We make cleaning machines and sell them through dealers to schools, clinics and contract cleaners. These customers ask for an autonomous floor scrubber that washes corridors and halls at night, and that a cleaner can also steer by hand.

1. Volume: 2,000 a year. Factory cost at most EUR 4,500, with tooling spread over three years.
2. Wash a 400 mm path in one pass, take in loose grit as well, and leave the floor dry, also in bends.
3. Carry 15 L of clean water and 15 L of recovered water. Suction: 17 kPa.
4. Run for 5 h from a 25.6 V battery at 250 W on average.
5. Drive at up to 1.2 m/s, and over 1:12 ramps with both tanks full. Stand on such a ramp without power. With a flat battery, one person must be able to push it away.
6. Dry mass at most 60 kg, so that two people can lift it into a van.
7. At most 750 mm long. Pass a 700 mm opening. Park under a counter 1,000 mm high. In hand use, the middle of the display is at least 900 mm above the floor.
8. Whatever people hold on to takes 200 N, pushed forward or leaned on.
9. Back on to our existing docking station. On the robot's centreline it needs two charging contacts, 69 x 13 mm each, at heights of 260 and 294 mm, a drain port at 414 mm and a filling port at 499 mm.
10. Work unattended among people and beside open stairs, on wet floors. It needs a stop button on top; once it is pressed, no single fault may keep wheels or tools running.
11. The cleaner empties the grit, rinses both tanks and changes the washing brush without tools.

**Design reasoning**

## What the full robot weighs and needs

The first estimate of dry mass is 67 kg. With 30 kg of water the load case is 97 kg, or 952 N. On a 1:12 ramp that pulls back with 952/12 = 79 N. Rolling at 2% adds 19 N, the wiper about 24 N and the brush about 25 N: some 150 N in all. Accelerating adds 146 N at 1.5 m/s² on the level, or 68 N at the 0.7 m/s² that the controller allows on a slope.

The counter, the 700 mm opening and the 750 mm length decide the layout.

## Four choices that set the layout

| Question | Option | Result |
|---|---|---|
| Washing tool | One 400 mm disc | Needs 400 mm of length; axle and castor contact are 292 mm apart |
| | Two small discs | Fit, but do not throw grit into a tray |
| | **Roller, 90 x 400** | Fits, and sweeps as it washes |
| Tanks | Two flat ones, stacked | Same height, but the lower one cannot be rinsed by hand |
| | **Side by side** | 488 mm wide; both have a 120 mm mouth under the lid |
| Wheel drive | Geared motor in line with the wheel | About 180 mm long with its brake; 102 mm is free beside the lift linkage |
| | **Motor inside the wheel** | Leaves that space free |
| Hand bar | Fixed | Screen top at 1,076 mm, above the counter |
| | Folding on to the roof | Lays the screen over the upward camera |
| | **Sliding** | 189 mm of travel brings the top to 887 mm |

Two driven wheels and a castor let the robot turn on the spot. The battery sits low and ahead of the axle, against tipping back. The tanks stand above it on a shelf.

## Washing 400 mm between axle and castor

The roller runs in an extruded hood. A 0.43 N m motor drives it through a 20:60 tooth belt. A drip bar wets it, and it throws grit into a tray that draws out to the right. Two side brushes bring dirt in from the edges.

Deck and squeegee each hang on parallel arms 80 mm long, which keep them level through 30 mm of lift. Each actuator runs on after its tool has landed, so the tool floats on the floor.

| Axis | Needed | Available |
|---|---|---|
| Wheels, steady on the ramp | 150 N | 2 x 8 N m / 0.085 m = 188 N |
| Wheels, accelerating there | 218 N | 2 x 15 / 0.085 = 353 N peak |
| Roller | 70 N x 0.35 x 0.045 m = 1.1 N m | 3 x 0.43 = 1.29 N m before belt loss |
| Side brush | about 5 N x 0.09 m = 0.45 N m | 0.9 N m |
| Deck lift | 60 N of weight, plus two springs | 300 N x 65/80 = 244 N |
| Squeegee lift | 35 N of weight, plus two springs | 244 N |

The friction values are assumptions.

## Getting the water back

The blades span 532 mm, 66 mm more than the roller on each side. The squeegee swings 12° each way about an upright pin. A trough between the blades hangs 11 mm off the floor, so an estimated 18 L/s enters at 0.018/(2 x 0.011 x 0.058) = 14 m/s. A 32 mm hose leads to the recovery tank.

At 17 kPa, a tank side of 353 x 227 mm carries 1,360 N. The tanks therefore have 5 mm walls with upright flutes and ribs.

## Moving, standing and being pushed

Each wheel holds a direct-drive motor, two ball bearings and a spring-applied 12 N m brake. The brakes hold 2 x 12/0.085 = 282 N against 79 N on the ramp. One lever behind a side hatch releases both by wire.

With no load on the castor, each wheel carries 476 N, 60.5 mm from the middle of its bracket's 5 mm leg. At the axle hole that gives 28,800 N mm / 387 mm³ = 74 MPa; stainless 304 yields at about 205 MPa. Knocks and the notch at the hole come on top, and are to be worked out.

Two small wheels 128 mm behind the axle stop backward tipping at about 6.6°; the ramp is 4.8°.

## A bar that slides away

The bar is a 35 x 2 mm aluminium tube in four acetal guides. A 200 N push puts 100 N on each leg, 283 mm above the top lock hole, which lies at the upper guide. The net section there sees about 21 MPa, and the hole's edge about three times that, against at least 170 MPa yield. Two sprung pins lock the bar at three heights, and one button draws both.

## People and stairs

A lidar and a depth camera slow the robot, and a bumper edge is the last switch. Two of the eight drop sensors see the floor 869 mm ahead of the castor's contact. With friction 0.2 and 60% of the weight on the braked wheels, the robot stops in 1.2²/(2 x 1.18) = 0.61 m, plus 0.15 m of delay.

The stop button has two contacts. Each drops one of the two relays that sit in series in every wheel and tool supply.

## Materials and processes at 2,000 a year

Three years make 6,000 robots. That carries moulds for covers and wet parts, while the frame stays free of tooling.

| Pieces | Material | Process and what it asks |
|---|---|---|
| Shells, side and rear panels | PC-ABS | Injection moulded, 3.2 mm; draft, slotted screw holes in the shells |
| Lid, top cover | ABS | Injection moulded, with ribs |
| Rim, mudguards, debris tray | PP | Injection moulded |
| Squeegee carrier and channel | PA6-GF30 | Injection moulded |
| Tanks | HDPE | Rotomoulded; wide radii |
| Chassis, shelf, crown, electrics box | Aluminium 5052 | Laser cut, bent where needed |
| Lift arms, most brackets | Mild steel, coated | Laser cut and bent |
| Wheel brackets, deck side plates, hitch | Stainless 304 | Laser cut; wheel brackets bent |
| Deck hood | Aluminium 6063 | Extruded; the tray's channel is in the section |
| Wheel drum and covers | Aluminium 6061, A380 | Turned; covers die cast first |
| Spindles, pivot rods | Stainless 303 | Turned |
| Blades | Natural rubber | Die cut |

The mass limit picks aluminium for the chassis: 0.26 m² at 6 mm weighs about 4.2 kg, and a steel plate of equal stiffness 8.5 kg. The cost aim picks the screwed, laser-cut frame, and brackets that serve both sides when turned round.

Motors, actuators, pumps, blower, battery, sensors, screen and brushes are bought.

## Cables and hoses

Each wheel's 8 mm cable leaves through its hollow axle, which stands still. The screen's two cables run inside the left leg and hang in a loop below it. The deck's water hose hangs in a wide bow that takes up the lift. Boards and drivers sit in one closed box with a filtered fan.

## Building and servicing it

1. Chassis plate with posts, deck, lifts, wheel drives, side brushes, rim, squeegee and castor.
2. Electrics box, lidar and battery.
3. Upper frame, built aside with pumps, tanks and blower, then set on the posts.
4. Bar, covers, lid, docking face and screen.

The roller comes out after three hand knobs and the right side plate. The lid opens 76°, with the bar raised first.

## Check against the brief

Four changes are not yet in the model that follows, and must be made before its release: the taller recovery tank, the battery that lifts out, the wheels ahead of the castor with their bumper, and the clean tank's drain hose.

1. Cost: not costed. The tool-free frame and shared brackets serve it; parts, labour and tooling must be priced against EUR 4,500 before release.
2. 400 mm path: met by the 400 mm roller. Taking in grit, and drying in bends: to be tested.
3. Clean water 15 L: met, the tank holds 16 L. Recovered water: missed; the level switch stops work at 12.5 L, before the float shuts. The tank must grow some 34 mm taller for the other 2.5 L, which lifts the roof and the stowed bar. Its side then carries 353 x 261 mm x 17 kPa = 1,570 N, to be tested. Suction of 17 kPa: met by the blower's rating at 250 W, to be tested at the blades; missed on the 86 W that 5 h leave it, with about 17 x (86/250)^(2/3) = 8 kPa. Holding 17 kPa throughout takes some 410 W and a larger battery; does the buyer need that?
4. 5 h: missed at full speed. 25.6 V x 50 Ah / 250 W = 5.1 h leaves little reserve, and the blower alone is rated at 250 W, so it must run well below that. At 1.2 m/s the roller takes 1.1 N m x 94 rad/s = 104 W, driving 82 W, the side brushes 19 W, holding the brakes off 30 W, the electronics 40 W and dosing 13 W: 288 W before motor losses and the blower. For the 5 h, roller and robot therefore run at a third of that speed, which leaves the blower 86 W less those losses. Whether that dries the floor, and whether so slow a roller still throws up grit, is to be tested.
5. Speed of 1.2 m/s and ramp drive: to be tested; the table shows the motors' margins. At friction 0.2 the tyres grip with 190 N at the very most, against 218 N, so on wet ramps the controller must raise the tools and start more gently. Starting up the ramp at 1.5 m/s² would about lift the castor, so the controller keeps to 0.7 m/s² there: (0.7 + 0.8)/(1.5 + 0.8) = 65% of that tilt. Standing without power: met at friction 0.2, where the tyres hold 0.2 x 0.6 x 952 = 114 N against 79 N, and the brakes 282 N. At 0.15 the tyres hold 86 N, so a wet ramp is to be tested. Pushing away: met with the brakes released; whether the lever's 1,000 N frees both must be worked out from their springs. The lifts need power, so the tools may still be down; then it takes about 70 N on the level and 150 N up the ramp. Past a crest the squeegee must drop 21 mm, or it leaves a damp strip there. Its actuator therefore runs on 21 mm after landing, on float screws 52 mm long, which gives 22 mm; a run of 19 mm would give 20. The squeegee tilts with the body, so its front blade lands first there: it must bend some 5 mm in the middle and 8 mm at its ends before the middle of the rear blade touches. Whether weight and springs manage that, or a damp strip stays, is to be tested.
6. 60 kg: missed, at an estimated 67 kg. The 11.5 kg battery must lift out by hand first, which leaves 55.5 kg, to be weighed with the other changes made. It needs a door in the front shell, a clamp that opens without tools, its plug at the front instead of the rear, and the lidar and two drop sensors out of its way; does the buyer accept that?
7. Length 662 mm, width 630 mm over the side brushes, 887 mm high when stowed, display middle at about 990 mm: met. The taller tank adds 34 mm of height and the forward bumper some 60 mm of length; 921 mm and 722 mm still pass.
8. 200 N on the bar: met for the tube by calculation; guides and lock pins to be tested. Missed by the empty robot itself: with its castor stopped by a sill, it would tip forward at about 657 N x 0.22 m / 0.9 m = 160 N. Two small wheels ahead of the castor, hung clear of a ramp's foot, must catch it, at least 200 x 0.9/657 = 0.27 m from the centre of gravity, plus some 0.07 m for the tilt and the guesses in weight and balance. That is 40 mm ahead of the body's front edge, so the bumper must move forward with them; how both are held there has to be worked out.
9. Docking positions: met, with 69 x 13 mm strips at 260 and 294 mm and ports at 414 and 499 mm, on the centreline. The squeegee's support wheel stands 40 mm behind the strips; the station's drawing must show room for it.
10. Stop circuit: laid out with two channels, but not yet shown safe against every single fault. Both share one cable to the lid, and logic and tool supplies share another; a short in either must be detected, or the wires parted. With the bar stowed, the screen leans over the rear of the lid, so the stop button stands 48 mm ahead of the screen's edge, where a hand reaches it from above. People: not shown. A 5 mm bumper edge cannot take up 0.61 m of braking, so safety-rated sensing or a lower speed near people must be worked out. Stairs: to be tested; 0.76 m against 0.87 m. At friction 0.15 it is 0.97 m, so the controller keeps the robot to 0.9 m/s, which takes 0.57 m, wherever its map does not rule out stairs. In reverse, the rear sensors allow only 0.3 m/s.
11. Tool-free care: met for the grit, the recovery tank and the washing brush. Missed for the clean tank: it can be rinsed through its mouth but has no drain, so the dosing pump must empty it, at 0.3 L/min. It needs a thin capped drain hose of its own, led across to the hatch on the right; its way past the battery, the drain pump and the isolator has to be worked out. Side brushes and both squeegee blades still need a hexagon key.

design.py (build123d, millimetres) builds the pieces and their assembly, and ends with product, the parts list, where each made piece names the folder of its shop programs. Its other words: bodies: what moves as one, the first standing still; joins: how the copies of a body hold; joints: a tree, each at 0 in the pose drawn; stops: copies that meet at the end of a range; loops: pins that close a linkage; couples: gears, screws, belts and cables; followers: pushed along until they touch; rolls: how it runs on the floor; springs: their two ends; cables: drawn only; order: each copy with the way it comes from, and how far; show: about six seconds of the product at work; along: threaded on before the wire is fixed; carries: the load of its use; yearly: how many are made in a year; spec: the ratings, loads, sizes and flows of such a product; drives: what moves each axis; tools: tool points with their payload. Part 1 of 5:

FILE: design.py
"""Autonomous floor scrubber with pull-up handle. z is up, the robot drives toward +y, and its docking face looks along -y."""

import contextlib
import functools
import math

from build123d import *


def both(*points):
    """Each point and its mirror image in x."""
    return [(s * p[0], *p[1:]) for p in points for s in (-1, 1)]


# ---- Body. A plan is (width, rear y, front y, radius of the bowed ends, corner radius).
BODY = (568, -315, 309, 900, 180)  # the front half follows the rear half
TOP = (448, -292, 256, 800, 130)
WALL, DRAFT, LEAN = 3.2, 1, 1.8  # moulded wall, usual draft, taper of the body
ROOT, SHUT_OFF = 1.5, 4  # radius in a moulding's inside corners; draft where steel shuts on steel
SHELL_PULL, PANEL_PULL = 3, 1.5  # shells and side panels draw so many degrees outward of upright
RIM_Z, HEM, SHOULDER, LEDGE, ROOF = 130, 157, 637, 630, 666  # heights above the floor
RIM_TUCK, RIM_LIP, RIM_GAP = 11, 5, (70, 80)  # half width of the rear gap, top and bottom
SKID, SKID_X = 7, (116, 149)  # a step under the rim on each side of the hitch
TOP_BEVEL = (8, 12)  # wide, high
SEAM, GAP, LID_GAP, LEDGE_W = -125, 0.5, 2, 20
LIGHT_Z, LIGHT_HALF, NOTCH_HALF = 615, (190, 201), 200
SONAR_Z, SONAR_D, SONAR_ANGLES = 262, 24, (28, 38)
STOP_AT, STOP_SINK = (0, -30), 13  # ahead of the stowed screen
BUTTONS, UP_CAMERA_AT = [(-30, 50), (30, 50)], (0, 165)
LIDAR_SLOT, DEPTH_WINDOW = (210, 24, 200), (84, 20, 404)  # width, height, z

# ---- Docking face, as (x, z)
ARCH_HALF, ARCH_TOP = 134.5, 527
DOCK_W, DOCK_TOP, DOCK_Y = 140, 316, -304
STRIP, STRIP_Z, STRIP_PITCH = (69, 13, 4), (260, 294), 48
CAP_Z, CAP_D, WELL_D, WELL_DEEP = 211, 66, 46, 13
INSERT, INSERT_Z, INSERT_RISE, INSERT_WALL, INSERT_SCREW = (242, 104), 403, 6, 2.5, (0, 370)
EYE_AT, EYE_Y = (-79, 414), -296
FILL_AT, DRAIN_AT = (0, -296, 499), (0, -307, 414)
PANEL_SCREWS = [(s * x, z) for x, z in ((127, 383), (103, 189)) for s in (-1, 1)]

# ---- Handle and screen
LEG_X, LEG_Y, BAR_Z, TUBE_D, TUBE_WALL, BEND_R = 242.5, -135, 904, 35, 2, 72
GUIDE_L, GUIDE_FLANGE, PIN_Z, MAGNET_Z, DETENT_Z, STOP_BUFFER = 18, 4.5, 398, 409, 432, 20
FELT_D, FELT_T, FELT_SQUEEZE = 39, 3, 0.2  # a ring in each guide
LOCK_PIN, LOCK_STROKE, LOCK_BUTTON, LEG_BUFFERS = 6, 6.5, (246, -85), both((LEG_X, LEG_Y - 19))
SCREEN, SCREEN_R, SCREEN_TILT, BEZEL_T, BACK_T = (324, 190), 30, 27, 11, 15
GLASS, LCD = (296, 164), (248, 140)
SADDLE_V, SADDLE_W, SADDLE_X = -78, -35.5, 90  # the bar's axis in the screen's frame
SCREEN_SCREWS = [(x, v) for x in (-140, 140) for v in (-50, 60)]

# ---- Frame
CHASSIS_Z, CHASSIS_T, POST_D, SHELF_T, CROWN_T = 150, 6, 18, 5, 4
FLOOR = CHASSIS_Z + CHASSIS_T
POST_L = (LEDGE - WALL - CROWN_T - SHELF_T - FLOOR) / 2
SHELF_Z = FLOOR + POST_L
SHELF = SHELF_Z + SHELF_T
CROWN_Z = SHELF + POST_L
BULKHEAD_Y, SHEET, SHEET_R, PLATE, PLATE_R = -268, 3, 4, 4, 5


def ring(count, radius, start=0, about=(0, 0)):
    return [(about[0] + radius * math.cos(a), about[1] + radius * math.sin(a)) for a in (math.radians(start + 360 * k / count) for k in range(count))]


def around(centre, *offsets):
    return [(centre[0] + u, centre[1] + v) for u, v in offsets]


def tan(degrees):
    return math.tan(math.radians(degrees))


LOWER_POSTS, UPPER_POSTS = both((212, -226), (250.8, 24), (130, 258)), both((196, -128), (70, 272))
RIM_SCREWS = both((110, -290), (236, -222), (266, 30), (255, 178), (165, 271), (30, 290))
SCREW_SLOT, RIM_FIXED, RIM_WELL, RIM_BOSS = (6.5, 4.5), RIM_SCREWS[5], 10.5, 16  # long mouldings sit on slots, which take up shrinkage and heat
SHELL_SCREWS = {"rear": both((213, -146), (207, -190)), "side": both((213, -85), (213, 85)), "front": both((208, 150), (110, 234))}
FRONT_SEAM, SIDE_SCREW_Z, SIDE_SPACER = 125, 185, 20
SIDE_SCREW_X = BODY[0] / 2 - (SIDE_SCREW_Z + 5 - HEM) * tan(LEAN)
COVER_STUDS, GROMMET_HOLE, STUD_SEAT = both((60, -245), (25, -160)), 10, 3.5  # ball studs in grommets; a boss ends so far from the grommet's plate
BULKHEAD_FEET, BULKHEAD_HEAD = both((98, -246), (128, -246)), both((22, -246))
GUIDE_EARS = [(-19, -26), (-19, 26)]
GUIDE_SCREWS = both(*around((LEG_X, LEG_Y), *GUIDE_EARS))
DETENT_Y, DETENT_SCREWS = LEG_Y - 30, both((LEG_X - 7, -186), (LEG_X + 7, -186))
HINGE_X, HINGE_Y, HINGE_Z, LID_OPEN = 110, -150, 653, 76  # the lid stops short of the raised screen
HINGE_FEET, HINGE_TIPS, HINGE_SEAT = [(-14, -180), (14, -180)], [(0, -92), (0, -68)], 651

# ---- Wheel drives. A hub's own z runs outward from its bracket
WHEEL_Y, WHEEL_D, HUB_X, BRACKET_T, TYRE_Z = -62, 170, 189, 5, (39, 77)
DRUM_D, DRUM_Z, DRUM_BORES, STACK_Z, STATOR_BORE = 150, (8, 71), (131, 127), (17, 47), 86
CARRIER_Z, AXLE_END, AXLE_FLATS, KEY, LEAD_Z, LEAD_D = (37, 49), -20, 17, (6, 12), 31, 10
CABLE_WAY, CABLE_WAY_D, RELEASE_WAY = (0, 3), 9.5, (0, -5.6)  # along the axle: the motor's cable, and the wire that lets the brake off
COLLAR_FLAT = 10.5  # from the axis: the cross hole for the release bar starts on it
RELEASE_BAR, RELEASE_HOLE, RELEASE_POSTS, BRAKE_GAP = (40, 6), 10, around(RELEASE_WAY, *both((16, 0))), 0.4
DRUM_SCREWS, BRAKE_SCREWS, BRAKE_PINS = ring(8, 70.25, 22.5), ring(3, 34, 60), ring(2, 31)
READER_SCREWS, BRAKE_LEAD = [(36, -7), (36, 7)], ring(1, 31, 135)
BRAKE_PIN_HOLE, BRAKE_RECESS = 4.98, [(34.5, 69), (48.5, 69), (47.5, 70), (35.5, 70)]  # in the outer cover: tight on the pins, and clear of the brake's end ring
SNAP_RING, SNAP_GROOVE, SNAP_Z = (2.3, 1.5, 5), (43.2, 1.6), 24  # flat snap ring SB 42 behind the inner bearing: width, thickness and gap; its groove's diameter and width
BRACKET_SCREWS = [(163, v) for v in (-38, 0, 38)]
CASTOR_Y, CASTOR_H, CASTOR_D, CASTOR_TRAIL = 254, 100, 75, 24
CASTOR_BOLTS, CASTOR_SCREWS = both((30.75, -25.75), (30.75, 25.75)), both((72, -20), (72, 20))
# Two anti-tip wheels land at 6.6 degrees of backward pitch, before the squeegee runs out of travel
TIP_X, TIP_Y, TIP_Z, TIP_WHEEL, TIP_SCREWS = 93, -190, 34.5, (40, 15.6), [(110, -16), (110, 16)]
MUDGUARD, MUDGUARD_X, MUDGUARD_R, MUDGUARD_SCREWS = (90, 136), 230, 96, [(215, -76), (215, 76)]
WHEEL_WAY, WHEEL_WAY_D = (140, 12), 28  # a wheel's cables rise through the chassis here

BRUSH_X, BRUSH_Y, BRUSH_R, BRUSH_MOTOR_Z = 217, 212, 98, 67
BRUSH_BOLTS, BRUSH_SCREWS, BRUSH_HUB_Z, BRUSH_SET_Z = ring(4, 14, 45), [(-47, -11), (-47, 11)], (28, 60), 53

# ---- The two lifts: parallel arms between a tower under the chassis and a yoke on the tool
LINK, LINK_PITCH, LIFT, PIVOT_Z, PUSH_AT = 80, 40, 30, 92, 65
CHEEK_X, YOKE_REACH, ARM_WEB, PUSH_PIN_D = 75, 16, 13, 6
TILT = math.degrees(math.asin(LIFT / 2 / LINK))
LIFTS = {"deck": (-62, 1, TILT), "squeegee": (-105, -1, -TILT)}  # y of the fixed pivots, the way that the arms point, their slope
STROKE = 2 * PUSH_AT * tan(TILT)
# An actuator runs on after its tool has landed, and lifts its own case. The tool can then rise 30, and sink 10 (deck) or 22 (squeegee).
OVERRUN, FLOAT_SCREWS, ROD_L = {"deck": 9, "squeegee": 21}, {"deck": ("Deck float screw", 40), "squeegee": ("Float screw", 52)}, 80
PIN_GAP = SHEET + PUSH_PIN_D + 1.4  # two cross pins take the arm's web between them
SIDE_PLAY, SPRING_X = 0.7, 60  # of an arm and of a clip, on each side, for the scatter of the bends
YOKE_SCREWS, TOWER_SCREWS, ACTUATOR_SCREWS = both((25, -18), (25, 8)), both((50, -108), (50, -59)), both((48, 0))
YOKE_AT = {name: (y + way * LINK * math.cos(math.radians(slope)), PIVOT_Z + LINK * math.sin(math.radians(slope))) for name, (y, way, slope) in LIFTS.items()}

# ---- Brush deck, raised, as (y, z)
ROLLER_AT, ROLLER_D, ROLLER_L, HOOD_HALF = (88, 75), 90, 400, 203
HOOD_Y, HOOD_Z, HOOD_T = (round(YOKE_AT["deck"][0] + YOKE_REACH + SHEET, 2), 184), (54, 128), 2.5
HOOD_SCREWS, GUARD_SCREWS = [(37, 60), (41.5, 121), (160, 121)], [(48, 104), (124, 152)]
DRIP_AT, DRIP_TUBE, DRIP_HOLES, DRIP_AIM, DRIP_FLATS = (130, 116), (14, 2.5), range(-180, 181, 40), 45, (12, 2.8)  # the jets lean back, at the roller
TRAY_Y, TRAY_Z, TRAY_LIP = (138.8, HOOD_Y[1] - HOOD_T - 0.3), (HOOD_Z[0] + HOOD_T, 104), 90  # it holds 0.5 L below its lip
TRAY_DRAINS, DRAIN_D = [(x, 160) for x in range(-180, 181, 60)], 10
DOG_Z, PILOT, END_FLOAT = (28, 48), (12, 10), 1  # a spindle's hexagon, from the side plate; the cone ahead of it; the roller's play at each end
PULLEY_TEETH, BELT_PITCH, BELT_CENTRES, PULLEY_X = (20, 60), 3, 87.92, 209  # HTD 3M belt, 300 long
PULLEY_SET_Z, SET_SINK = 16.2, 1
FLAP, FLAP_AT = (290, 28, 3), (136, 34)  # it ends where the side brushes sweep
MOTOR_AT = (ROLLER_AT[0], ROLLER_AT[1] + BELT_CENTRES)
MOTOR_SCREWS, CARTRIDGE_SCREWS, DOG_AF = ring(4, 21, 45), ring(3, 20.5, 90), 16

# ---- Squeegee. Its arcs are (y at the middle, radius).
SQ_HALF, SQ_REAR, SQ_FRONT, SQ_Z, SQ_WALL = 274, (-318, 530), (-246, 1000), (15, 53), 3
BLADE_T, BLADE_H, BLADE_HALF, CHANNEL_TOP, THROAT = 4, 44, 266, 38, 11  # the throat is the gap under the channel: 18 L/s pass it at 14 m/s
REAR_PEGS, FRONT_PEGS, FRONT_SLOTS = (-21, -14, -7, 7, 14, 21), (-12, -4, 4, 12), (-14, -10, -6, -2, 2, 6, 10, 14)  # degrees
GRIPS, KNOBS, STUDS = both((36, -296)), both((124, -272)), both((178, -258))
TOWERS, TOWER_TOP, DOWEL_Z, DISC_D, DISC_T, HITCH_T = both((88, -280)), 84, 64, 48, 4, 6
GUIDE_ROLLERS, GUIDE_D, SUPPORT_Y, SUPPORT_D, LUG_TOP = both((236, -238)), 54, -334, 28, 77
SUPPORT_Z = SUPPORT_D / 2 + 2.5  # the blades flex by so much before the support wheel lands
STUB_AT, SWING_Y, SWING, STOP_R = (0, -274), -228, 12, 30
HITCH_Z = TOWER_TOP + DISC_T
UNDER_LUG, LUG_HALF, STUB_HOLE = 36, 13.5, 33
PINCH_ANGLE, PINCH_Z = 2.7, 38.5  # two small screws pinch the rear blade between its middle pegs
END_BUFFER, END_BUFFER_AT = (14, 26, 2.5), (-224, 33)

# ---- Tanks and what moves air and water. A tank's own x points outward.
TANK, TANK_AT, TANK_WALL, SUMP, NECK_D, NECK_H, MOUTH_D = (241, 353, 227), (123.5, 68.5), 5, (90, 120, 12), 142, 16, 120
FLUTE_R, FLUTE_DEEP, INNER_FLUTES, OUTER_FLUTES, END_FLUTE = 16, 14, (-105, -35, 35, 105), (-45, 45), -26  # upright, against the blower's vacuum
TANK_RIB, TOP_RIBS, FLOOR_RIBS = (130, 36, 12), [(-30, -116), (-30, 116)], [(-4, -112), (-4, 112)]
INLET, OUTLET, FILL_IN = (-73, 196), (22, 196), (22, 196)  # (x, z) on the rear wall
DRAIN_OUT, PUMP_OUT = (12, -14), (0, 35)  # in the recovery tank's sump
LEVELS = {"clean full": (-73, 206), "clean low": (-73, 26), "recovery full": (-73, 178)}  # each tank holds 16 L to the brim; the switches trip at 15, 1.5 and 12.5 L
VENT_D, VENT_Z = 3, TANK[2] + 6
BLOWER_AT, BLOWER_D, BLOWER_Z = (TANK_AT[0] + OUTLET[0], -196), 124, (SHELF + 15, SHELF + 107)
BUFFERS = ring(3, 48, 90, BLOWER_AT)
WET_UNITS = {"Dosing pump": (-100, -60, 90, 90, 48), "Dosing valve": (-206, 20, 0, 36, 42), "Drain pump": (205, 110, 0, 100, 56),
             "Drain valve": (110, -60, 90, 36, 42), "Fill valve": (-108, -220, 90, 36, 42)}  # x, y, turn, length, height
TANK_PAD, TANK_PADS, WET_FLANGE = (12, 160, 4.3), both((222, 68)), 3.5
WET_SCREWS = {name: ring(2, 24, turn, (x, y)) for name, (x, y, turn, *_) in WET_UNITS.items()}
HOSE_WAY, LOOM_WAY, FILL_WAY = (TANK_AT[0] + INLET[0], -240), (-188, -170), (-186, -220)

# ---- Service bay behind a hatch in the right panel, as (y, z)
BAY, BAY_Z, BAY_X, HATCH_T = (192, 130), 270, 240, 2.5
BAY_SCREWS, HATCH_STUDS = [(219, y) for y in (-70, -20, 30)], [(-84, 322), (-10, 216), (86, 266)]
ISOLATOR_AT, ISOLATOR_SCREWS, ISOLATOR_TURN, DRAIN_CAP_AT = (63, 305), [(-21, -21), (21, 21)], 90, (58, 238)
LEVER_AT, LEVER_SCREWS, LEVER_TURN = (-60, 233), both((27, -16)), 60

# ---- Electrics
BATTERY, BATTERY_Y, BATTERY_SOCKET = (220, 176, 175), 120, (-75, 110)  # ahead of the axle, against tipping back; it slides out to the front
BATTERY_RODS = both((121, 152))
BOX, BOX_AT, BOX_T = (318, 136, 130), (0, -83.5), 2
BOX_SCREWS, BOX_LID_SCREWS, FAN_AT = both((110, -45), (110, 45)), both((146, -50), (146, 50)), (0, 72)
FAN_SCREWS = around(FAN_AT, (-16, -16), (16, 16))
ENTRY, ENTRY_X, ENTRY_Z = (90, 30), 107, 66  # a rubber cable entry at each end of both walls
ENTRY_HOLES = [(8.5 * (k - 4.5), v) for k in range(10) for v in (-7, 7)]
BOARD, BOARD_Z, BOARD_AT = (150, 130, 1.6), FLOOR + 10, {"power": (-77.5, BOX_AT[1]), "control": (77.5, BOX_AT[1])}
BOARD_HOLES = both((70, -60), (70, 60))
POWER_PLUGS = {"battery": (-56, -55), "wheels": (-26, -55), "cleaning": (6, -55), "charge": (32, -55), "socket": (54, -55), "stop": (-52, 57), "fan": (-32, 57), "computer": (-18, 57), "screen": (-4, 57), "link": (30, 57)}
CONTROL_PLUGS = {"deck": (-54, -57), "squeegee": (-36, -57), "drop": (-21, -57), "can": (-7, -57), "rear": (14, -57), "top": (46, -57), "link": (-44, 57), "front": (-16, 57),
                 "left brush": (2, 57), "right brush": (20, 57), "Dosing pump": (38, 57), "Drain pump": (56, 57), "Dosing valve": (66, 18), "Fill valve": (66, -6), "Drain valve": (66, -30)}
BOX_UNITS = {"Computer": (-79, 110, 100, 34), "Wheel driver": (20, 80, 130, 30), "Cleaning driver": (99, 70, 130, 28)}  # x in the box, and size
UNIT_SOCKETS = {"Computer": {"supply": (-10, 20), "can": (45, 16), "battery": (12, 14), "lidar": (45, -2), "depth": (30, 0), "rear": (-30, -22), "ceiling": (-46, -22), "screen": (-14, -22), "antenna": (-42, -4)},
                "Wheel driver": {"supply": (-25, -24), "right": (22, -10), "left": (-22, -6), "can in": (20, 20), "can out": (-20, 20)},
                "Cleaning driver": {"supply": (-20, -24), "roller": (-22, -6), "blower": (10, -10), "can in": (-20, 8), "can out": (-20, 22)}}
UNIT_SCREWS = both((25, -38), (25, 38))
ANTENNA, ANTENNA_AT, ANTENNA_STUD = (46, 15), (-116, -238), (12, 14)  # on the crown plate, where only the plastic top cover lies over it
LIDAR_AT, DEPTH_AT, LID_SENSOR_AT, DROP_AT = (0, 252), (0, 274), (82, -118), both((100, 272))
LIDAR_SCREWS, DEPTH_SCREWS, EYE_SCREWS = around(LIDAR_AT, *both((41, 0))), around(DEPTH_AT, *both((22, 0))), around(EYE_AT, *both((15, 0)))
DROP_SCREWS, BUMPER_LEAD = both((11, 0)), (60, HEM + 13)
# Six more drop sensors look out at a slant from brackets: (x, y, heading from +x) on the right side, and the beam's angle from plumb.
# Two see the floor 870 ahead of the castor, in the wheels' tracks: further than the full robot needs to stop from 1.2 m/s at friction 0.2, or from 0.9 m/s at 0.15.
# Two see it 65 outside the tyres and 220 ahead of them; two 60 outside and 150 behind, which allows 0.3 m/s in reverse.
LOOKOUT, EDGE_SENSORS, LOOKOUT_TILT, EDGE_TILT = (101, 270, 79), [(220, 160, 0), (216, -180, -20)], 64, 30
SIGHT_AT, SIGHT_SCREWS = 18, [(-12.5, -9), (-12.5, 9)]  # along the bracket's flange, and in its foot
LOOKOUT_WINDOWS, LOOKOUT_D, LOOKOUT_WAYS, LOOKOUT_WAY_D = both((106, 399)), 22, both((48, 256)), 16


# ======== Sketches that many pieces use
CUT, KEEP = Mode.SUBTRACT, Mode.INTERSECT


def flat(z):
    return Plane.XY.offset(z)


def face_on(y):
    """Upright at y, with (x, z) as its axes; it looks to the rear."""
    return Plane.XZ.offset(-y)


def side_on(x):
    """Upright at x, with (y, z) as its axes; it looks to the right."""
    return Plane.YZ.offset(x)


def discs(plane, d, points=((0, 0),)):
    with BuildSketch(plane) as sketch:
        with Locations(*points):
            Circle(d / 2)
    return sketch.sketch


def pads(plane, w, h, r=0, points=((0, 0),)):
    with BuildSketch(plane) as sketch:
        with Locations(*points):
            RectangleRounded(w, h, r) if r else Rectangle(w, h)
    return sketch.sketch


def slots_toward(plane, fixed, points):
    """Screw slots that point at a fixed place."""
    with BuildSketch(plane) as sketch:
        for x, y in points:
            with Locations((x, y)):
                SlotOverall(*SCREW_SLOT, rotation=math.degrees(math.atan2(fixed[1] - y, fixed[0] - x)))
    return sketch.sketch


def hexagon(plane, across_flats):
    with BuildSketch(plane) as sketch:
        RegularPolygon(across_flats / 2, 6, major_radius=False)
    return sketch.sketch


def outline(plane, points, r=0):
    with BuildSketch(plane) as sketch:
        Polygon(*points, align=None)
        if r:
            fillet(sketch.vertices(), r)
    return sketch.sketch


def mirrored(points):
    """A closed outline from its right half."""
    return [*points, *((-x, y) for x, y in reversed(points))]


def sector(plane, r, start, end):
    with BuildSketch(plane) as sketch:
        Polygon((0, 0), *(ring(1, 2 * r, start + (end - start) * k / 4)[0] for k in range(5)), align=None)
        Circle(r, mode=KEEP)
    return sketch.sketch


def hull(plane, circles):
    """The outline of a belt drawn round circles (u, v, radius), given anticlockwise."""
    with BuildSketch(plane) as sketch:
        corners = []
        for (u, v, r), (p, q, s) in zip(circles, circles[1:] + circles[:1]):
            a = math.atan2(q - v, p - u) - math.acos((r - s) / math.hypot(p - u, q - v))
            corners += [(u + r * math.cos(a), v + r * math.sin(a)), (p + s * math.cos(a), q + s * math.sin(a))]
        Polygon(*corners, align=None)
        for u, v, r in circles:
            with Locations((u, v)):
                Circle(r)
    return sketch.sketch


def plan(shape, z, inset=0):
    width, rear, front, bow, corner = shape
    with BuildSketch(flat(z)) as sketch:
        Rectangle(width - 2 * inset, 2 * bow)
        for y in (rear + bow, front - bow):
            with Locations((0, y)):
                Circle(bow - inset, mode=KEEP)
        fillet(sketch.vertices(), corner - inset)
    return sketch.sketch


def folded(plane, points, t=SHEET, r=SHEET_R):
    """The section of a sheet t thick whose middle runs through the points, bent with the inside radius r."""
    ways = [(Vector(b) - Vector(a)).normalized() for a, b in zip(points, points[1:])]
    sides = [Vector(-w.Y, w.X) * (t / 2) for w in ways]
    shifts = [sides[0], *((a + b) / (1 + a.dot(b) / a.dot(a)) for a, b in zip(sides, sides[1:])), sides[-1]]
    with BuildSketch(plane) as sketch:
        Polygon(*(Vector(p) + s for p, s in zip(points, shifts)), *(Vector(p) - s for p, s in zip(points[::-1], shifts[::-1])), align=None)
        for p, shift, a, b in zip(points[1:], shifts[1:], ways, ways[1:]):
            inward = shift * math.copysign(1, a.cross(b).Z)
            for corner, radius in ((Vector(p) + inward, r), (Vector(p) - inward, r + t)):
                fillet(sketch.vertices().sort_by_distance(corner)[0], radius)
    return sketch.sketch


def turned(profile):
    """A round piece about z, from its (radius, z) section."""
    with BuildPart() as piece:
        revolve(outline(Plane.XZ, profile), Axis.Z)
    return piece.part


def sleeve(bore, d, z0, z1):
    return turned([(bore / 2, z0), (d / 2, z0), (d / 2, z1), (bore / 2, z1)])


def at(x=0, y=0, z=0, axis=(0, 0, 1), across=None):
    """A place whose own z points along axis and whose own x along across."""
    return Location(Plane((x, y, z), across or ((0, 1, 0) if abs(axis[0]) > 0.999 else (1, 0, 0) if abs(axis[0]) < 0.001 else (0, 0, 1)), axis))


UP, DOWN, AFT, FORE, LEFT, RIGHT = (0, 0, 1), (0, 0, -1), (0, -1, 0), (0, 1, 0), (-1, 0, 0), (1, 0, 0)


def on_left(points):
    """(y, z) points on a face that looks to the left."""
    return [(y, -z) for y, z in points]


def level_edges(piece, z):
    """The edges that lie flat at that height."""
    return piece.edges().filter_by(lambda edge: all(abs((edge @ u).Z - z) < 0.01 for u in (0, 0.3, 0.6, 1)))


def rims(piece, z, d, points):
    """The round edges of that diameter, or near it, about those points."""
    return level_edges(piece, z).filter_by(GeomType.CIRCLE).filter_by(lambda edge: abs(2 * edge.radius - d) < 1 and any(math.dist(tuple(edge.arc_center)[:2], p) < 0.01 for p in points))


# ======== Covers. A ..._body(wall) is the outer form shrunk by wall: the piece is body(0) less body(WALL).
def flank_place(side, angle):
    """Where a sonar sits on the rear corner, looking out."""
    width, rear, _, bow, corner = BODY
    x = width / 2 - corner
    y = rear + bow - math.sqrt((bow - corner) ** 2 - x**2)
    out = Vector(side * math.cos(math.radians(angle)), -math.sin(math.radians(angle)))
    return at(*(Vector(side * x, y, SONAR_Z) + out * (corner - (SONAR_Z - HEM) * tan(LEAN))), axis=tuple(out))


SPRUES = {"rear": (0, -278), "side": (215, 0), "front": (0, 246)}  # drilled out after moulding
SONARS = [flank_place(side, angle) for side in (-1, 1) for angle in SONAR_ANGLES]


def arch(y, grow=0):
    half, spread = ARCH_HALF + grow, 3.5  # it widens downward, as draft
    with BuildSketch(face_on(y)) as sketch:
        Polygon(*mirrored([(half + spread / 2, HEM + GAP - 4 * grow), (half - spread / 2, ARCH_TOP + 10)]), align=None)
        with Locations((0, ARCH_TOP - 700)):
            Circle(700 + grow, mode=KEEP)
        fillet(sketch.vertices().sort_by(Axis.Y)[-2:], 66 + grow)
    return sketch.sketch


def lid_well(wall):
    """The well for cover and lid."""
    with BuildPart() as well:
        extrude(plan(TOP, LEDGE - wall, -1.7 - wall), SHOULDER + 3 - LEDGE + wall, taper=-SHUT_OFF)
        fillet(well.edges().group_by(Axis.Z)[0], 1 + wall)
    return well.part


@functools.cache
def shell_body(wall):
    with BuildPart() as body:
        extrude(plan(BODY, HEM - wall, wall - wall * tan(LEAN)), SHOULDER - HEM, taper=LEAN)
        fillet(body.edges().group_by(Axis.Z)[-1], 7 - wall)
        add(lid_well(wall), mode=CUT)
        if wall == WALL:  # under the shoulder
            fillet(body.edges(Select.NEW), ROOT)
        loft([pads(flat(z - wall), 2 * (NOTCH_HALF + flare + wall), 240 + 2 * (wall + flare / 10), points=[(0, -335)]) for z, flare in ((LIGHT_Z, 0), (SHOULDER + 7, 24))], mode=CUT)  # light notch
        if wall == WALL:  # under the notch's floor
            fillet(level_edges(body, LIGHT_Z - wall).filter_by(GeomType.CIRCLE).filter_by(lambda e: (e @ 0.5).Y < -250), ROOT)
    return body.part


@functools.cache
def whole_shell():
    with BuildPart() as shell:
        add(shell_body(0))
        add(shell_body(WALL), mode=CUT)
        extrude(plan(TOP, LIGHT_Z - 10, LEDGE_W), 40, mode=CUT)
        for side in (-1, 1):  # the rear shell and the side panels close round the handle's legs
            loft([pads(flat(z), TUBE_D + 4.5 + g, TUBE_D + 2 + g, 15, [(side * (LEG_X - 1), LEG_Y)]) for z, g in ((LEDGE - 6, 0), (SHOULDER + 1, 0.5))], mode=CUT)
        extrude(discs(flat(LEDGE + 1), 4.5, SHELL_SCREWS["side"]), -6, mode=CUT)
        for points in (SHELL_SCREWS["rear"], SHELL_SCREWS["front"]):
            extrude(slots_toward(flat(LEDGE + 1), (0, sum(y for _, y in points) / len(points)), points), -6, mode=CUT)
    return shell.part


def seam_plane(y, way, gap=GAP):
    """A seam's face, which keeps the side that way points to."""
    return Plane((0, y + way * gap / 2, LEDGE), (1, 0, 0), (0, way, 0))


def make_rear_shell(drilled=True):
    with BuildPart() as shell:
        add(whole_shell())
        split(bisect_by=seam_plane(LEG_Y, -1))
        extrude(arch(-280, GAP), 50, mode=CUT)
        if drilled:
            with Locations(*SONARS):
                Cylinder(SONAR_D / 2, 20, mode=CUT)
            extrude(discs(flat(LIGHT_Z), 7, [SPRUES["rear"]]), -WALL, mode=CUT)  # drain of the light notch
    return shell.part


def front_windows():
    """The lidar's slot and the depth camera's window, square to the shell's draw."""
    with BuildPart() as windows:
        for w, h, z in (LIDAR_SLOT, DEPTH_WINDOW):
            extrude(pads(Plane((0, BODY[2], z), RIGHT, (0, 1, -tan(SHELL_PULL))).offset(-30), w, h, 8), 90)
    return windows.part


def make_front_shell(drilled=True):
    with BuildPart() as shell:
        add(whole_shell())
        split(bisect_by=seam_plane(FRONT_SEAM, 1))
        add(front_windows(), mode=CUT)
        if drilled:
            extrude(discs(flat(LEDGE), 7, [SPRUES["front"]]), -WALL, mode=CUT)
            extrude(discs(face_on(BODY[2]), 5, [BUMPER_LEAD]), 10, mode=CUT)
            extrude(discs(face_on(BODY[2]), LOOKOUT_D, LOOKOUT_WINDOWS), 30, mode=CUT)
    return shell.part


def side_panel(drilled):
    with BuildPart() as panel:
        add(whole_shell())
        x, rear, front = BODY[0] / 2 - WALL / 2, LEG_Y + GAP / 2, FRONT_SEAM - GAP / 2
        bevels = [(x + 8, 3), (x, 0), (x - 2.2, 0.8), (150, 0.8)]  # they give the long edges their draft
        extrude(outline(flat(HEM), [*((u, rear + v) for u, v in bevels[::-1]), *((u, front - v) for u, v in bevels)]), ROOF, dir=(-tan(LEAN), 0, 1), mode=KEEP)
        extrude(pads(flat(LEDGE - 6), 60, TUBE_D + 2.4, points=[(LEG_X - 31, LEG_Y)]), 14, mode=CUT)  # it slides on past the leg
        if drilled:
            extrude(discs(flat(LEDGE), 7, [SPRUES["side"]]), -WALL, mode=CUT)
            with Locations(at(SIDE_SCREW_X, LOWER_POSTS[3][1], SIDE_SCREW_Z, RIGHT)):
                add(turned([(0, -9), (2.25, -9), (2.25, -2.25), (5.5, 1), (0, 1)]), mode=CUT)
    return panel.part


def bay_opening():
    """The service bay's window, square to the panel's draw."""
    with BuildPart() as opening:
        extrude(pads(Plane(hatch_plane().origin, FORE, (1, 0, -tan(PANEL_PULL))).offset(-15), *BAY, 12), 80)
    return opening.part


def make_right_panel(drilled=True):
    with BuildPart() as panel:
        add(side_panel(drilled))
        add(bay_opening(), mode=CUT)
        extrude(discs(flat(SHOULDER), 16.2, [LOCK_BUTTON]), -WALL, mode=CUT)
    return panel.part


def make_left_panel(drilled=True):
    with BuildPart() as panel:
        add(mirror(side_panel(drilled), Plane.YZ, mode=Mode.PRIVATE))
    return panel.part


def hatch_plane(inset=0):
    """The side panel's outer face at the middle of the bay, with (y, upward) as its axes."""
    return Plane((BODY[0] / 2 - (BAY_Z - HEM) * tan(LEAN), 0, BAY_Z), FORE, (1, 0, tan(LEAN))).offset(-inset)


def make_service_hatch():
    """It lies flush in the panel, and pulls off by the notch in its lower edge"""
    foot = BAY_X + STUD_SEAT
    with BuildPart() as hatch:
        extrude(pads(hatch_plane(HATCH_T), BAY[0] - 2 * GAP, BAY[1] - 2 * GAP, 12 - GAP), HATCH_T, taper=3)
        extrude(pads(hatch_plane(HATCH_T), 44, 24, 8, [(36, -BAY[1] / 2)]), HATCH_T, taper=-3, mode=CUT)
        for y, z in HATCH_STUDS:
            long = BODY[0] / 2 - (z - HEM) * tan(LEAN) - foot
            extrude(discs(side_on(foot), 7.4, [(y, z)]), long - 1.5, taper=-0.6)
            extrude(discs(side_on(foot), 3.5, [(y, z)]), long - HATCH_T - 1, taper=0.55, mode=CUT)
    return hatch.part


def make_bumper_edge():
    with BuildPart() as edge:  # pressure-sensitive strip round the front
        extrude(plan(BODY, HEM + 3, -5), 20, taper=LEAN)
        extrude(plan(BODY, HEM, -0.05), 30, taper=LEAN, mode=CUT)
        extrude(pads(flat(HEM), 600, 200, points=[(0, 275)]), 30, mode=KEEP)
    return edge.part


@functools.cache
def rim_body(wall):
    """The rim tucks in along an arc below the hem."""
    with BuildPart() as body:
        loft([plan(BODY, z, RIM_TUCK * ((HEM + 2 - z) / (HEM + 2 - RIM_Z)) ** 2.2 + wall * (1 + (HEM - z) / 100)) for z in (RIM_Z - wall / 3, 137, 144, 151, HEM + wall / 3)])
    return body.part


def rim_gap():
    with BuildPart() as gap:
        extrude(outline(face_on(-250), mirrored([(RIM_GAP[1], RIM_Z), (RIM_GAP[0], HEM)])), 100)
    return gap.part


def make_right_rim():
    screws = [p for p in RIM_SCREWS if p[0] > 0]
    with BuildPart() as bosses:
        extrude(discs(flat(RIM_Z), RIM_BOSS, screws), CHASSIS_Z - RIM_Z, taper=DRAFT)
        add(rim_body(0), mode=KEEP)
    with BuildPart() as skid:
        extrude(outline(face_on(-250), [(SKID_X[0], RIM_Z + 1), (SKID_X[0] + 3, RIM_Z - SKID), (SKID_X[1] - 6, RIM_Z - SKID), (SKID_X[1] + 1, RIM_Z + 1)]), 100)
        loft([plan(BODY, z, RIM_TUCK + inset) for z, inset in ((RIM_Z - SKID, 1), (RIM_Z + 1, 0.5))], mode=KEEP)
        loft([plan(BODY, z, RIM_TUCK + inset) for z, inset in ((RIM_Z - SKID, 3.6), (RIM_Z + 1, 4))], mode=CUT)
    with BuildPart() as rim:
        add(rim_body(0))
        add(skid.part)
        extrude(plan(BODY, HEM - 4, WALL + 0.2), 4 + RIM_LIP, taper=DRAFT)  # lip inside the shell
        loft([plan(BODY, z, inset) for z, inset in ((RIM_Z - 1, RIM_TUCK + 4.5), (140, 8), (149, 5.2), (HEM + RIM_LIP + 1, 4.9))], ruled=True, mode=CUT)
        add(bosses.part)
        extrude(discs(flat(RIM_Z - 1), RIM_WELL, screws), CHASSIS_Z - RIM_Z - 3, taper=DRAFT, mode=CUT)
        extrude(discs(flat(RIM_Z), SCREW_SLOT[1], [RIM_FIXED]), 25, mode=CUT)
        extrude(slots_toward(flat(RIM_Z), RIM_FIXED, [p for p in screws if p != RIM_FIXED]), 25, mode=CUT)
        add(rim_gap(), mode=CUT)
        extrude(pads(face_on(-250), DOCK_W + 14, 10, points=[(0, HEM + 5)]), 100, mode=CUT)
        split(bisect_by=side_on(GAP / 2))
    return rim.part


def make_left_rim():
    with BuildPart() as rim:
        add(mirror(make_right_rim(), Plane.YZ, mode=Mode.PRIVATE))
    return rim.part


@functools.cache
def rear_face(inset):
    """The body behind its bowed rear wall."""
    bow, below = BODY[3], 40
    with BuildPart() as body:
        with Locations((0, BODY[1] + bow, HEM - below)):
            Cone(bow - inset + below * tan(LEAN), bow - inset - 460 * tan(LEAN), 500, align=(Align.CENTER, Align.CENTER, Align.MIN))
        extrude(pads(face_on(-240 + inset), 340 + inset, 450 + inset, points=[(0, 360)]), 100, mode=KEEP)
    return body.part


def hollow(y, w, h, r, centre, wall, flare, root=0):
    """A recess in the docking face, grown by wall, from its floor at y outward; root rounds the floor's edge."""
    deep = 60
    g = deep * tan(flare)
    with BuildPart() as recess:
        if w == h == 2 * r:
            loft([discs(face_on(y + wall - d), w + 2 * (wall + s), [centre]) for d, s in ((0, 0), (deep, g))])
        else:
            loft([pads(face_on(y + wall - d), w + 2 * (wall + s), h + 2 * (wall + s), r + wall + s, [centre]) for d, s in ((0, 0), (deep, g))])
        if root:
            fillet(recess.edges().group_by(Axis.Y)[-1], root + wall)
    return recess.part


PANEL_SEAT = BULKHEAD_Y - WALL * 2 / 3


@functools.cache
def panel_body(wall):
    with BuildPart() as body:
        add(rear_face(wall))
        add(hollow(DOCK_Y, DOCK_W - 2, 2 * (DOCK_TOP - HEM) - 2, 16, (0, HEM), wall, 10, ROOT), mode=CUT)
        if wall == WALL:  # behind the dock's mouth
            fillet(body.edges(Select.NEW).filter_by(lambda edge: edge.bounding_box().max.Z > HEM), ROOT)
        add(hollow(DOCK_Y + 5, 101, 21, 8, (0, CAP_Z), wall, 5), mode=CUT)  # finger room beside the cap
        add(hollow(DOCK_Y + WELL_DEEP, WELL_D, WELL_D, WELL_D / 2, (0, CAP_Z), wall, 0.6, ROOT), mode=CUT)  # socket well
        add(hollow(FILL_AT[1], 35, 23, 11, FILL_AT[::2], wall, 14, ROOT), mode=CUT)
        if wall == WALL:
            fillet(body.edges(Select.NEW), ROOT)
        for screw in PANEL_SCREWS:
            add(hollow(PANEL_SEAT, 7.6, 7.6, 3.8, screw, wall * 2 / 3, 0.6), mode=CUT)
    return body.part


STRIP_SCREWS = both(*((STRIP_PITCH / 2, z) for z in STRIP_Z))


def make_rear_panel(drilled=True):
    with BuildPart() as panel:
        extrude(arch(-250), 80)
        add(panel_body(0), mode=KEEP)
        add(panel_body(WALL), mode=CUT)
        extrude(discs(face_on(-307), 9, [INSERT_SCREW]), -13, taper=-DRAFT)  # boss
        extrude(pads(face_on(-285), 72, 66, 14, [EYE_AT]), 40, mode=CUT)  # behind the insert
        for d, points in ((4.5, PANEL_SCREWS), (6.5, STRIP_SCREWS), (14.3, [FILL_AT[::2]]), (20.3, [(0, CAP_Z)]), (2.7, [INSERT_SCREW])):
            extrude(discs(face_on(-260), d, points), 60, mode=CUT)
        if drilled:
            extrude(discs(face_on(-260), 34, [DRAIN_AT[::2]]), 60, mode=CUT)  # behind the insert
    return panel.part


def insert_recesses(wall):
    return [hollow(EYE_Y, 48, 41, 10, EYE_AT, wall * 0.8, 30), hollow(DRAIN_AT[1], 21, 21, 10.5, DRAIN_AT[::2], wall, 14), hollow(-310.5, 7.5, 7.5, 3.75, INSERT_SCREW, wall * 0.8, 3)]


@functools.cache
def insert_body(wall):
    with BuildPart() as body:
        loft([pads(face_on(y), INSERT[0] + g - 2 * wall, INSERT[1] + g - 2 * wall, 18 + g / 2 - wall, [(0, INSERT_Z)]) for y, g in ((-290 + wall, 9), (-320, -7))])
        add(rear_face(wall - INSERT_RISE), mode=KEEP)
        if wall:
            fillet(body.faces().sort_by(Axis.Y)[0].edges(), ROOT)
            add(rear_face(-0.05))
        for recess in insert_recesses(wall):
            add(recess, mode=CUT)
            if wall == INSERT_WALL:  # behind the face
                fillet(body.edges(Select.NEW), ROOT)
    return body.part


def make_rear_insert(drilled=True):
    with BuildPart() as insert:
        add(insert_body(0))
        add(insert_body(INSERT_WALL), mode=CUT)
        extrude(pads(face_on(-280), 45, 38, 9, [EYE_AT]), 30, mode=CUT)
        extrude(discs(face_on(-290), 3.8, [INSERT_SCREW]), 30, mode=CUT)
        if drilled:
            extrude(discs(face_on(-290), 14.5, [DRAIN_AT[::2]]), 30, mode=CUT)
    return insert.part


def make_charging_strip():
    with BuildPart() as strip:
        extrude(pads(Plane.XY, *STRIP[:2], 5), STRIP[2])
        extrude(discs(Plane.XY, 4, both((STRIP_PITCH / 2, 0))), STRIP[2], mode=CUT)
    return strip.part


def make_socket_cap():
    """A soft plug over the socket for the hand charger; z = 0 lies on the dock's floor."""
    with BuildPart() as cap:
        revolve(outline(Plane.XZ, [(0, 0), (CAP_D / 2, 0), (CAP_D / 2 - 0.2, 3), (CAP_D / 2 - 1.4, 4), (CAP_D / 2 - 5, 4), (CAP_D / 2 - 6, 3.2), (0, 3.2)]), Axis.Z)
        for side in (-1, 1):  # ears to pull it by
            extrude(pads(Plane.XY, 10, 18, 2.5, [(side * CAP_D / 2, 0)]), 3.5, taper=3)
        extrude(pads(Plane.XY, CAP_D, 4, points=[(0, -CAP_D / 2)]), 4, mode=CUT)
        revolve(outline(Plane.XZ, [(19.5, 0), (20, -8), (22.4, -8), (23.55, -6), (23.65, 0)]), Axis.Z)  # sealing spigot
    return cap.part


PORT = [(3, -31), (4.2, -31), (4.8, -28), (4.8, -14), (6, -14), (7, -13), (7, -2.5), (5.8, -2.5), (5.8, 0), (10, 0), (10, 3.5), (9.5, 4), (6, 4), (6, 0.5), (3, 0.5)]


def make_dock_port():
    return turned(PORT)  # M14 x 1.5 bulkhead thread, tail for 9 mm hose


def light_band(z, outer, inner, height):
    with BuildPart() as band:
        extrude(plan(TOP, z, outer), height, taper=DRAFT)
        loft([plan(TOP, z - 1, inner), plan(TOP, z + height + 1, inner - height / 40)], mode=CUT)
        extrude(outline(face_on(-218), mirrored([(LIGHT_HALF[0], LIGHT_Z - 0.1), (LIGHT_HALF[1], LEDGE + 0.1)])), 100, mode=KEEP)
    return band.part


def make_light_strip():
    with BuildPart() as strip:
        add(light_band(LIGHT_Z, 1, 4.2, LEDGE - LIGHT_Z - 0.2))
    return strip.part


def make_led_tape():
    with BuildPart() as tape:
        extrude(plan(TOP, LIGHT_Z, 6), 6)
        extrude(plan(TOP, LIGHT_Z, 10), 6, mode=CUT)
        extrude(pads(flat(LIGHT_Z), 2 * LIGHT_HALF[0] - 10, 100, points=[(0, -270)]), 6, mode=KEEP)
    return tape.part


@functools.cache
def top_body(wall):
    """A bevel runs round the roof; it meets it in a small round, and blends into the wall."""
    wide, high = TOP_BEVEL
    with BuildPart() as body:
        extrude(plan(TOP, LEDGE - wall, wall), ROOF - LEDGE, taper=2)
        split(bisect_by=flat(ROOF - high - 0.3 * wall), keep=Keep.BOTTOM)
        extrude(body.faces().sort_by(Axis.Z)[-1], high - 0.7 * wall, taper=math.degrees(math.atan(wide / high)))
        fillet(body.edges().filter_by(Plane.XY).group_by(Axis.Z)[-2], 16 - wall)
        fillet(body.edges().group_by(Axis.Z)[-1], 5 - wall)
        extrude(discs(flat(ROOF - STOP_SINK - wall), 38 + 1.6 * wall, [STOP_AT]), 16 + wall, taper=-22, mode=CUT)
        mouth, floor = (level_edges(body, z - wall).sort_by_distance((*STOP_AT, z))[0] for z in (ROOF, ROOF - STOP_SINK))
        fillet(floor, ROOT + wall)
        if wall > ROOT:
            fillet(mouth, ROOT)
    return body.part


def ribs(x_places, y0, y1, deep):
    """Stiffening ribs along y under the roof."""
    with BuildPart() as piece:
        extrude(pads(flat(ROOF - WALL + 0.5), 1.8, y1 - y0, points=[(x, (y0 + y1) / 2) for x in x_places]), -deep, taper=1.5)
    return piece.part


def make_top_cover():
    foot = CROWN_Z + CROWN_T + STUD_SEAT
    with BuildPart() as cover:
        add(top_body(0))
        add(top_body(WALL), mode=CUT)
        split(bisect_by=seam_plane(SEAM, -1, LID_GAP))
        add(ribs((-150, -80, 0, 80, 150), -255, SEAM - 10, 8))
        extrude(discs(flat(foot), 8, COVER_STUDS), ROOF - foot - 2, taper=-0.6)  # bosses
        extrude(discs(flat(foot), 3.4, COVER_STUDS), ROOF - WALL - foot, taper=0.55, mode=CUT)
    return cover.part


LID_SCREWS = both(*around((HINGE_X, 0), *HINGE_TIPS))


def finger_notches():
    with BuildPart() as notches:
        for side in (-1, 1):
            extrude(outline(face_on(TOP[2] + 5), around((side * 60, LEDGE), (-36, -1), (36, -1), (30, 20), (-30, 20))), 17)
    return notches.part


def make_lid():
    with BuildPart() as lid:
        add(top_body(0))
        add(top_body(WALL), mode=CUT)
        split(bisect_by=seam_plane(SEAM, 1, LID_GAP))
        add(finger_notches(), mode=CUT)
        add(ribs((-185, -130, -60, 60, 130, 185), SEAM + 12, 190, 8))
        extrude(discs(flat(HINGE_SEAT), 8.5, LID_SCREWS), ROOF - HINGE_SEAT - 2, taper=-DRAFT)  # bosses
        extrude(discs(flat(HINGE_SEAT), 3.4, LID_SCREWS), ROOF - WALL - HINGE_SEAT, taper=0.6, mode=CUT)
        extrude(discs(flat(ROOF - WALL - 2), 9.5, [LID_SENSOR_AT]), 2.5, taper=-DRAFT)  # seat of the magnet
        extrude(discs(flat(ROOF - WALL - 2), 6.14, [LID_SENSOR_AT]), 2, taper=DRAFT, mode=CUT)
        extrude(discs(flat(LEDGE), 16.2, [STOP_AT, *BUTTONS, UP_CAMERA_AT]), 40, mode=CUT)
    return lid.part


# ======== Handle and screen
LEG_FOOT = SHELF_Z - GUIDE_L
HANDLE_TRAVEL = LEG_FOOT - 4 - FLOOR - STOP_BUFFER
LOCK_HOLES = [DETENT_Z + HANDLE_TRAVEL * k / 2 for k in range(3)]  # raised, half way and stowed
SCREEN_PLACE = Pos(0, LEG_Y, BAR_Z) * Rot(90 - SCREEN_TILT, 0, 0) * Pos(0, -SADDLE_V, -SADDLE_W)
SADDLES = [(-SADDLE_X, SADDLE_V), (SADDLE_X, SADDLE_V)]


def make_handle():
    with BuildPart() as handle:
        with BuildLine(face_on(LEG_Y)) as path:
            FilletPolyline(*mirrored([(LEG_X, LEG_FOOT), (LEG_X, BAR_Z)]), radius=BEND_R)
        with BuildSketch(flat(LEG_FOOT)):
            with Locations((LEG_X, LEG_Y)):
                Circle(TUBE_D / 2)
                Circle(TUBE_D / 2 - TUBE_WALL, mode=CUT)
        sweep(path=path.line)
        extrude(discs(face_on(LEG_Y), 4, both((LEG_X, PIN_Z))), TUBE_D, both=True, mode=CUT)  # plug pins
        extrude(discs(face_on(LEG_Y), LOCK_PIN + 0.5, both(*((LEG_X, z) for z in LOCK_HOLES))), TUBE_D, mode=CUT)
        saddle = Plane(SCREEN_PLACE).offset(SADDLE_W)
        extrude(discs(saddle, 9, SADDLES), TUBE_D, mode=CUT)  # the screen's rivet nuts
        extrude(discs(saddle, 10, [(0, SADDLE_V)]), TUBE_D, mode=CUT)  # cable way
    return handle.part


@functools.cache
def screen_body(wall, way):
    """Half of the screen's housing, from its joint face toward the viewer (way 1) or away (-1)."""
    deep, edge = (BEZEL_T, 9) if way > 0 else (BACK_T, 8)
    with BuildPart() as body:
        extrude(pads(Plane(origin=(0, 0, -way * wall), x_dir=RIGHT, z_dir=(0, 0, way)), SCREEN[0] - 2 * wall, SCREEN[1] - 2 * wall, SCREEN_R - wall), deep, taper=2)
        fillet(body.edges().group_by(Axis.Z)[-1 if way > 0 else 0], edge - wall)
        if way > 0:  # seat of the glass
            extrude(pads(flat(BEZEL_T - 2 - wall), GLASS[0] + 0.6 + 2 * wall, GLASS[1] + 0.6 + 2 * wall, 18 + wall), 6, mode=CUT)
    return body.part


def make_screen_bezel():
    with BuildPart() as bezel:
        add(screen_body(0, 1))
        add(screen_body(2.5, 1), mode=CUT)
        extrude(pads(Plane.XY, LCD[0] + 10, LCD[1] + 8, 3), BEZEL_T, mode=CUT)
        extrude(discs(flat(-5), 7, SCREEN_SCREWS), BEZEL_T + 1.5, taper=-DRAFT)  # bosses
        extrude(discs(flat(-5), 2.8, SCREEN_SCREWS), 12, taper=0.6, mode=CUT)
    return bezel.part


def make_screen_back(drilled=True):
    """Its two saddles and the cable's stub bed on the bar."""
    seats = [*SADDLES, (0, SADDLE_V)]
    with BuildPart() as back:
        add(screen_body(0, -1))
        add(screen_body(2.5, -1), mode=CUT)
        extrude(discs(flat(-BACK_T + 2), 15, seats), -8, taper=DRAFT)
        for v in (SADDLE_V - 7, SADDLE_V + 7):
            extrude(pads(flat(-BACK_T + 1), 2 * SADDLE_X + 60, 2.2, points=[(0, v)]), -7, taper=2)
        extrude(discs(side_on(0), TUBE_D, [(SADDLE_V, SADDLE_W)]), SCREEN[0], both=True, mode=CUT)
        extrude(discs(flat(-BACK_T + 1), 12.5, SCREEN_SCREWS), BACK_T - 6, taper=2)
        extrude(discs(flat(-BACK_T - 1), 8, SCREEN_SCREWS), BACK_T - 6.5, taper=2, mode=CUT)
        for d, points in ((3.8, SCREEN_SCREWS), (9.15, SADDLES), (9.5, seats[2:]))[:3 if drilled else 2]:
            extrude(discs(Plane.XY, d, points), -30, mode=CUT)
    return back.part


def make_screen_glass():
    with BuildPart() as glass:
        extrude(pads(flat(BEZEL_T - 2), *GLASS, 17.7), 1.8)
        extrude(pads(flat(BEZEL_T - 2), LCD[0] + 8, LCD[1] + 6, 2), -11)  # panel and its driver
        extrude(pads(flat(BEZEL_T - 1), LCD[0] + 2.2, LCD[1] + 2.2, 5), 1, mode=CUT)
    return glass.part


def make_screen_panel():
    with BuildPart() as panel:
        extrude(pads(flat(BEZEL_T - 1), *LCD, 4), 0.8)
    return panel.part


# ======== Frame. Holes drawn at a thread's size are tapped.
def drill(plane, deep, *patterns):
    """Holes from (diameter, points) pairs, as one sketch that lies deep behind the plane."""
    with BuildSketch(plane.offset(-deep)) as sketch:
        for d, points in patterns:
            with Locations(*points):
                Circle(d / 2)
    return sketch.sketch

ACTUATORS = {name: (0, y + way * PUSH_AT) for name, (y, way, _) in LIFTS.items()}
LEG_NOTCHES = both((LEG_X + 20, LEG_Y))


def bracket_places(z, *stands):
    """Each sensor bracket on the right, and its twin on the left; its own x is the way it looks."""
    return [Pos(s * x, y, z) * Rot(0, 0, 90 + s * (heading - 90)) for x, y, heading in stands for s in (1, -1)]


def on_plate(places, *points):
    return [tuple((place * Pos(point)).position)[:2] for place in places for point in points]


EDGE_BRACKETS, LOOKOUT_BRACKETS = bracket_places(FLOOR, *EDGE_SENSORS), bracket_places(SHELF, LOOKOUT)


def sensor_seat(tilt):
    """On a bracket's flange; the sensor looks along its -z."""
    return Rot(0, -tilt, 0) * Pos(SIGHT_AT, 0, SHEET) * Rot(0, 0, 90)


def sensor_bracket(tilt):
    knee = (-SHEET / 2 * tan(tilt / 2), SHEET / 2)
    with BuildPart() as bracket:
        extrude(folded(Plane.XZ, [(-20, SHEET / 2), knee, *ring(1, SIGHT_AT + 10, tilt, knee)]), 18, both=True)
        extrude(discs(Plane.XY, 4, SIGHT_SCREWS), SHEET, mode=CUT)
        extrude(drill(Plane(sensor_seat(tilt)), SHEET, (9, [(0, 0)]), (4.5, DROP_SCREWS)), SHEET, mode=CUT)
    return bracket.part


def make_edge_bracket():
    return sensor_bracket(EDGE_TILT)


def make_lookout_bracket():
    return sensor_bracket(LOOKOUT_TILT)


def make_chassis_plate():
    under = flat(CHASSIS_Z)
    with BuildPart() as plate:
        extrude(plan(BODY, CHASSIS_Z, 8), CHASSIS_T)
        extrude(pads(under, 110, 122, 6, both((HUB_X + 54, WHEEL_Y))), CHASSIS_T, mode=CUT)  # wheels
        extrude(pads(under, 142, 94, 10, [(-192, 95)]), CHASSIS_T, mode=CUT)  # roller motor, and room to draw the belt guard
        extrude(pads(under, 70, 90, 30, [(0, -250)]), CHASSIS_T, mode=CUT)  # suction hose
        extrude(drill(under, 1,
            (4, RIM_SCREWS + LIDAR_SCREWS + around(BOX_AT, *BOX_SCREWS) + both(*around((0, WHEEL_Y), *MUDGUARD_SCREWS))),
            (5, TOWER_SCREWS + BULKHEAD_FEET + both(*around((BRUSH_X, BRUSH_Y), *BRUSH_SCREWS))),
            (6, BATTERY_RODS + LEG_BUFFERS + around((0, CASTOR_Y), *CASTOR_SCREWS) + both(*around((0, WHEEL_Y), *BRACKET_SCREWS), *around((0, TIP_Y), *TIP_SCREWS))),
            (6.2, [p for centre in ACTUATORS.values() for p in around(centre, *ACTUATOR_SCREWS)]), (4.5, [p for centre in DROP_AT for p in around(centre, *DROP_SCREWS)] + on_plate(EDGE_BRACKETS, *SIGHT_SCREWS)),
            (16, on_plate(EDGE_BRACKETS, (SIGHT_AT + 4.5, 0))), (WHEEL_WAY_D, both(WHEEL_WAY)), (42, [BLOWER_AT]),
            (6.6, LOWER_POSTS), (9, DROP_AT), (14, [*ACTUATORS.values()]), (38, both((BRUSH_X, BRUSH_Y)))), CHASSIS_T + 2, mode=CUT)
    return plate.part


def make_post():
    with BuildPart() as post:
        extrude(discs(Plane.XY, POST_D), POST_L)
        for z, way in ((0, 1), (POST_L, -1)):
            extrude(discs(flat(z), 6), way * 16, mode=CUT)
    return post.part


def make_side_post():
    """A post with a cross thread for a side panel."""
    with BuildPart() as post:
        add(make_post())
        extrude(discs(side_on(0), 4, [(0, SIDE_SCREW_Z - FLOOR)]), POST_D, both=True, mode=CUT)
    return post.part


def make_shelf():
    under = flat(SHELF_Z)
    with BuildPart() as shelf:
        extrude(plan(BODY, SHELF_Z, 19), SHELF_T)
        extrude(pads(under, 400, 60, points=[(0, BULKHEAD_Y + 6 - 30)]), SHELF_T, mode=CUT)
        extrude(pads(under, TUBE_D + 42, TUBE_D + 2, 18, LEG_NOTCHES), SHELF_T, mode=CUT)
        extrude(pads(under, SUMP[0] + 4, SUMP[1] + 4, 22, both(TANK_AT)), SHELF_T, mode=CUT)  # the tanks' sumps locate them
        extrude(pads(under, 130, 110, 15, [(HOSE_WAY[0] - 38, -230)]), SHELF_T, mode=CUT)
        extrude(drill(under, 1,
            (4, GUIDE_SCREWS + DETENT_SCREWS + sum(WET_SCREWS.values(), [])), (4.5, BUFFERS + DEPTH_SCREWS + on_plate(LOOKOUT_BRACKETS, *SIGHT_SCREWS)),
            (5, BAY_SCREWS), (6.6, LOWER_POSTS + UPPER_POSTS), (LOOKOUT_WAY_D, LOOKOUT_WAYS),
            (12, [DEPTH_AT]), (26, [FILL_WAY]), (36, [LOOM_WAY]), (52, [BLOWER_AT])), SHELF_T + 2, mode=CUT)
    return shelf.part


def make_crown_plate():
    under = flat(CROWN_Z)
    with BuildPart() as crown:
        extrude(plan(TOP, CROWN_Z, -12), CROWN_T)
        extrude(pads(under, 600, 200, points=[(0, -300)]), CROWN_T, mode=CUT)
        extrude(plan(TOP, CROWN_Z, 12), CROWN_T)
        extrude(pads(under, 44, 30, 4, both((205, -222))), CROWN_T, mode=CUT)  # ends of the light notch
        extrude(pads(under, 170, 60, 12, [(0, 253)]), CROWN_T)
        extrude(pads(under, TUBE_D + 42, TUBE_D + 2, 18, LEG_NOTCHES), CROWN_T, mode=CUT)
        extrude(pads(under, 400, 325, 50, [(0, 52.5)]), CROWN_T, mode=CUT)  # over the tanks
        extrude(pads(under, 20, 70, 4, both((HINGE_X, -130))), CROWN_T, mode=CUT)  # hinge arms
        extrude(pads(under, 70, 36, 12, [(0, -200)]), CROWN_T, mode=CUT)  # lid wiring
        extrude(drill(under, 1,
            (4, GUIDE_SCREWS + sum(SHELL_SCREWS.values(), []) + both(*around((HINGE_X, 0), *HINGE_FEET))),
            (4.5, BULKHEAD_HEAD), (6.6, UPPER_POSTS), (8, [LID_SENSOR_AT]), (ANTENNA_STUD[0] + 1, [ANTENNA_AT]), (GROMMET_HOLE, COVER_STUDS)), CROWN_T + 2, mode=CUT)
    return crown.part


def make_bulkhead():
    """It carries the rear panel against the push of the dock."""
    y, web = BULKHEAD_Y + SHEET / 2, face_on(BULKHEAD_Y)
    with BuildPart() as sheet:
        extrude(folded(side_on(0), [(-236, FLOOR + SHEET / 2), (y, FLOOR + SHEET / 2), (y, CROWN_Z - SHEET / 2), (-236, CROWN_Z - SHEET / 2)]), 140, both=True)
        extrude(outline(face_on(-230), mirrored([(140, FLOOR - 1), (140, 455), (36, 560), (36, CROWN_Z + 1)])), 50, mode=KEEP)
        extrude(pads(face_on(-230), 170, 400, 20, [(0, 145)]), 50, mode=CUT)
        extrude(pads(face_on(-230), 44, 140, 20, [(0, 456)]), 50, mode=CUT)
        extrude(drill(web, 5, (4, PANEL_SCREWS), (3.4, EYE_SCREWS), (12, [EYE_AT])), 6, mode=CUT)
        extrude(discs(flat(FLOOR), 5.5, BULKHEAD_FEET), SHEET, mode=CUT)
        extrude(discs(flat(CROWN_Z), 4, BULKHEAD_HEAD), -SHEET, mode=CUT)
    return sheet.part
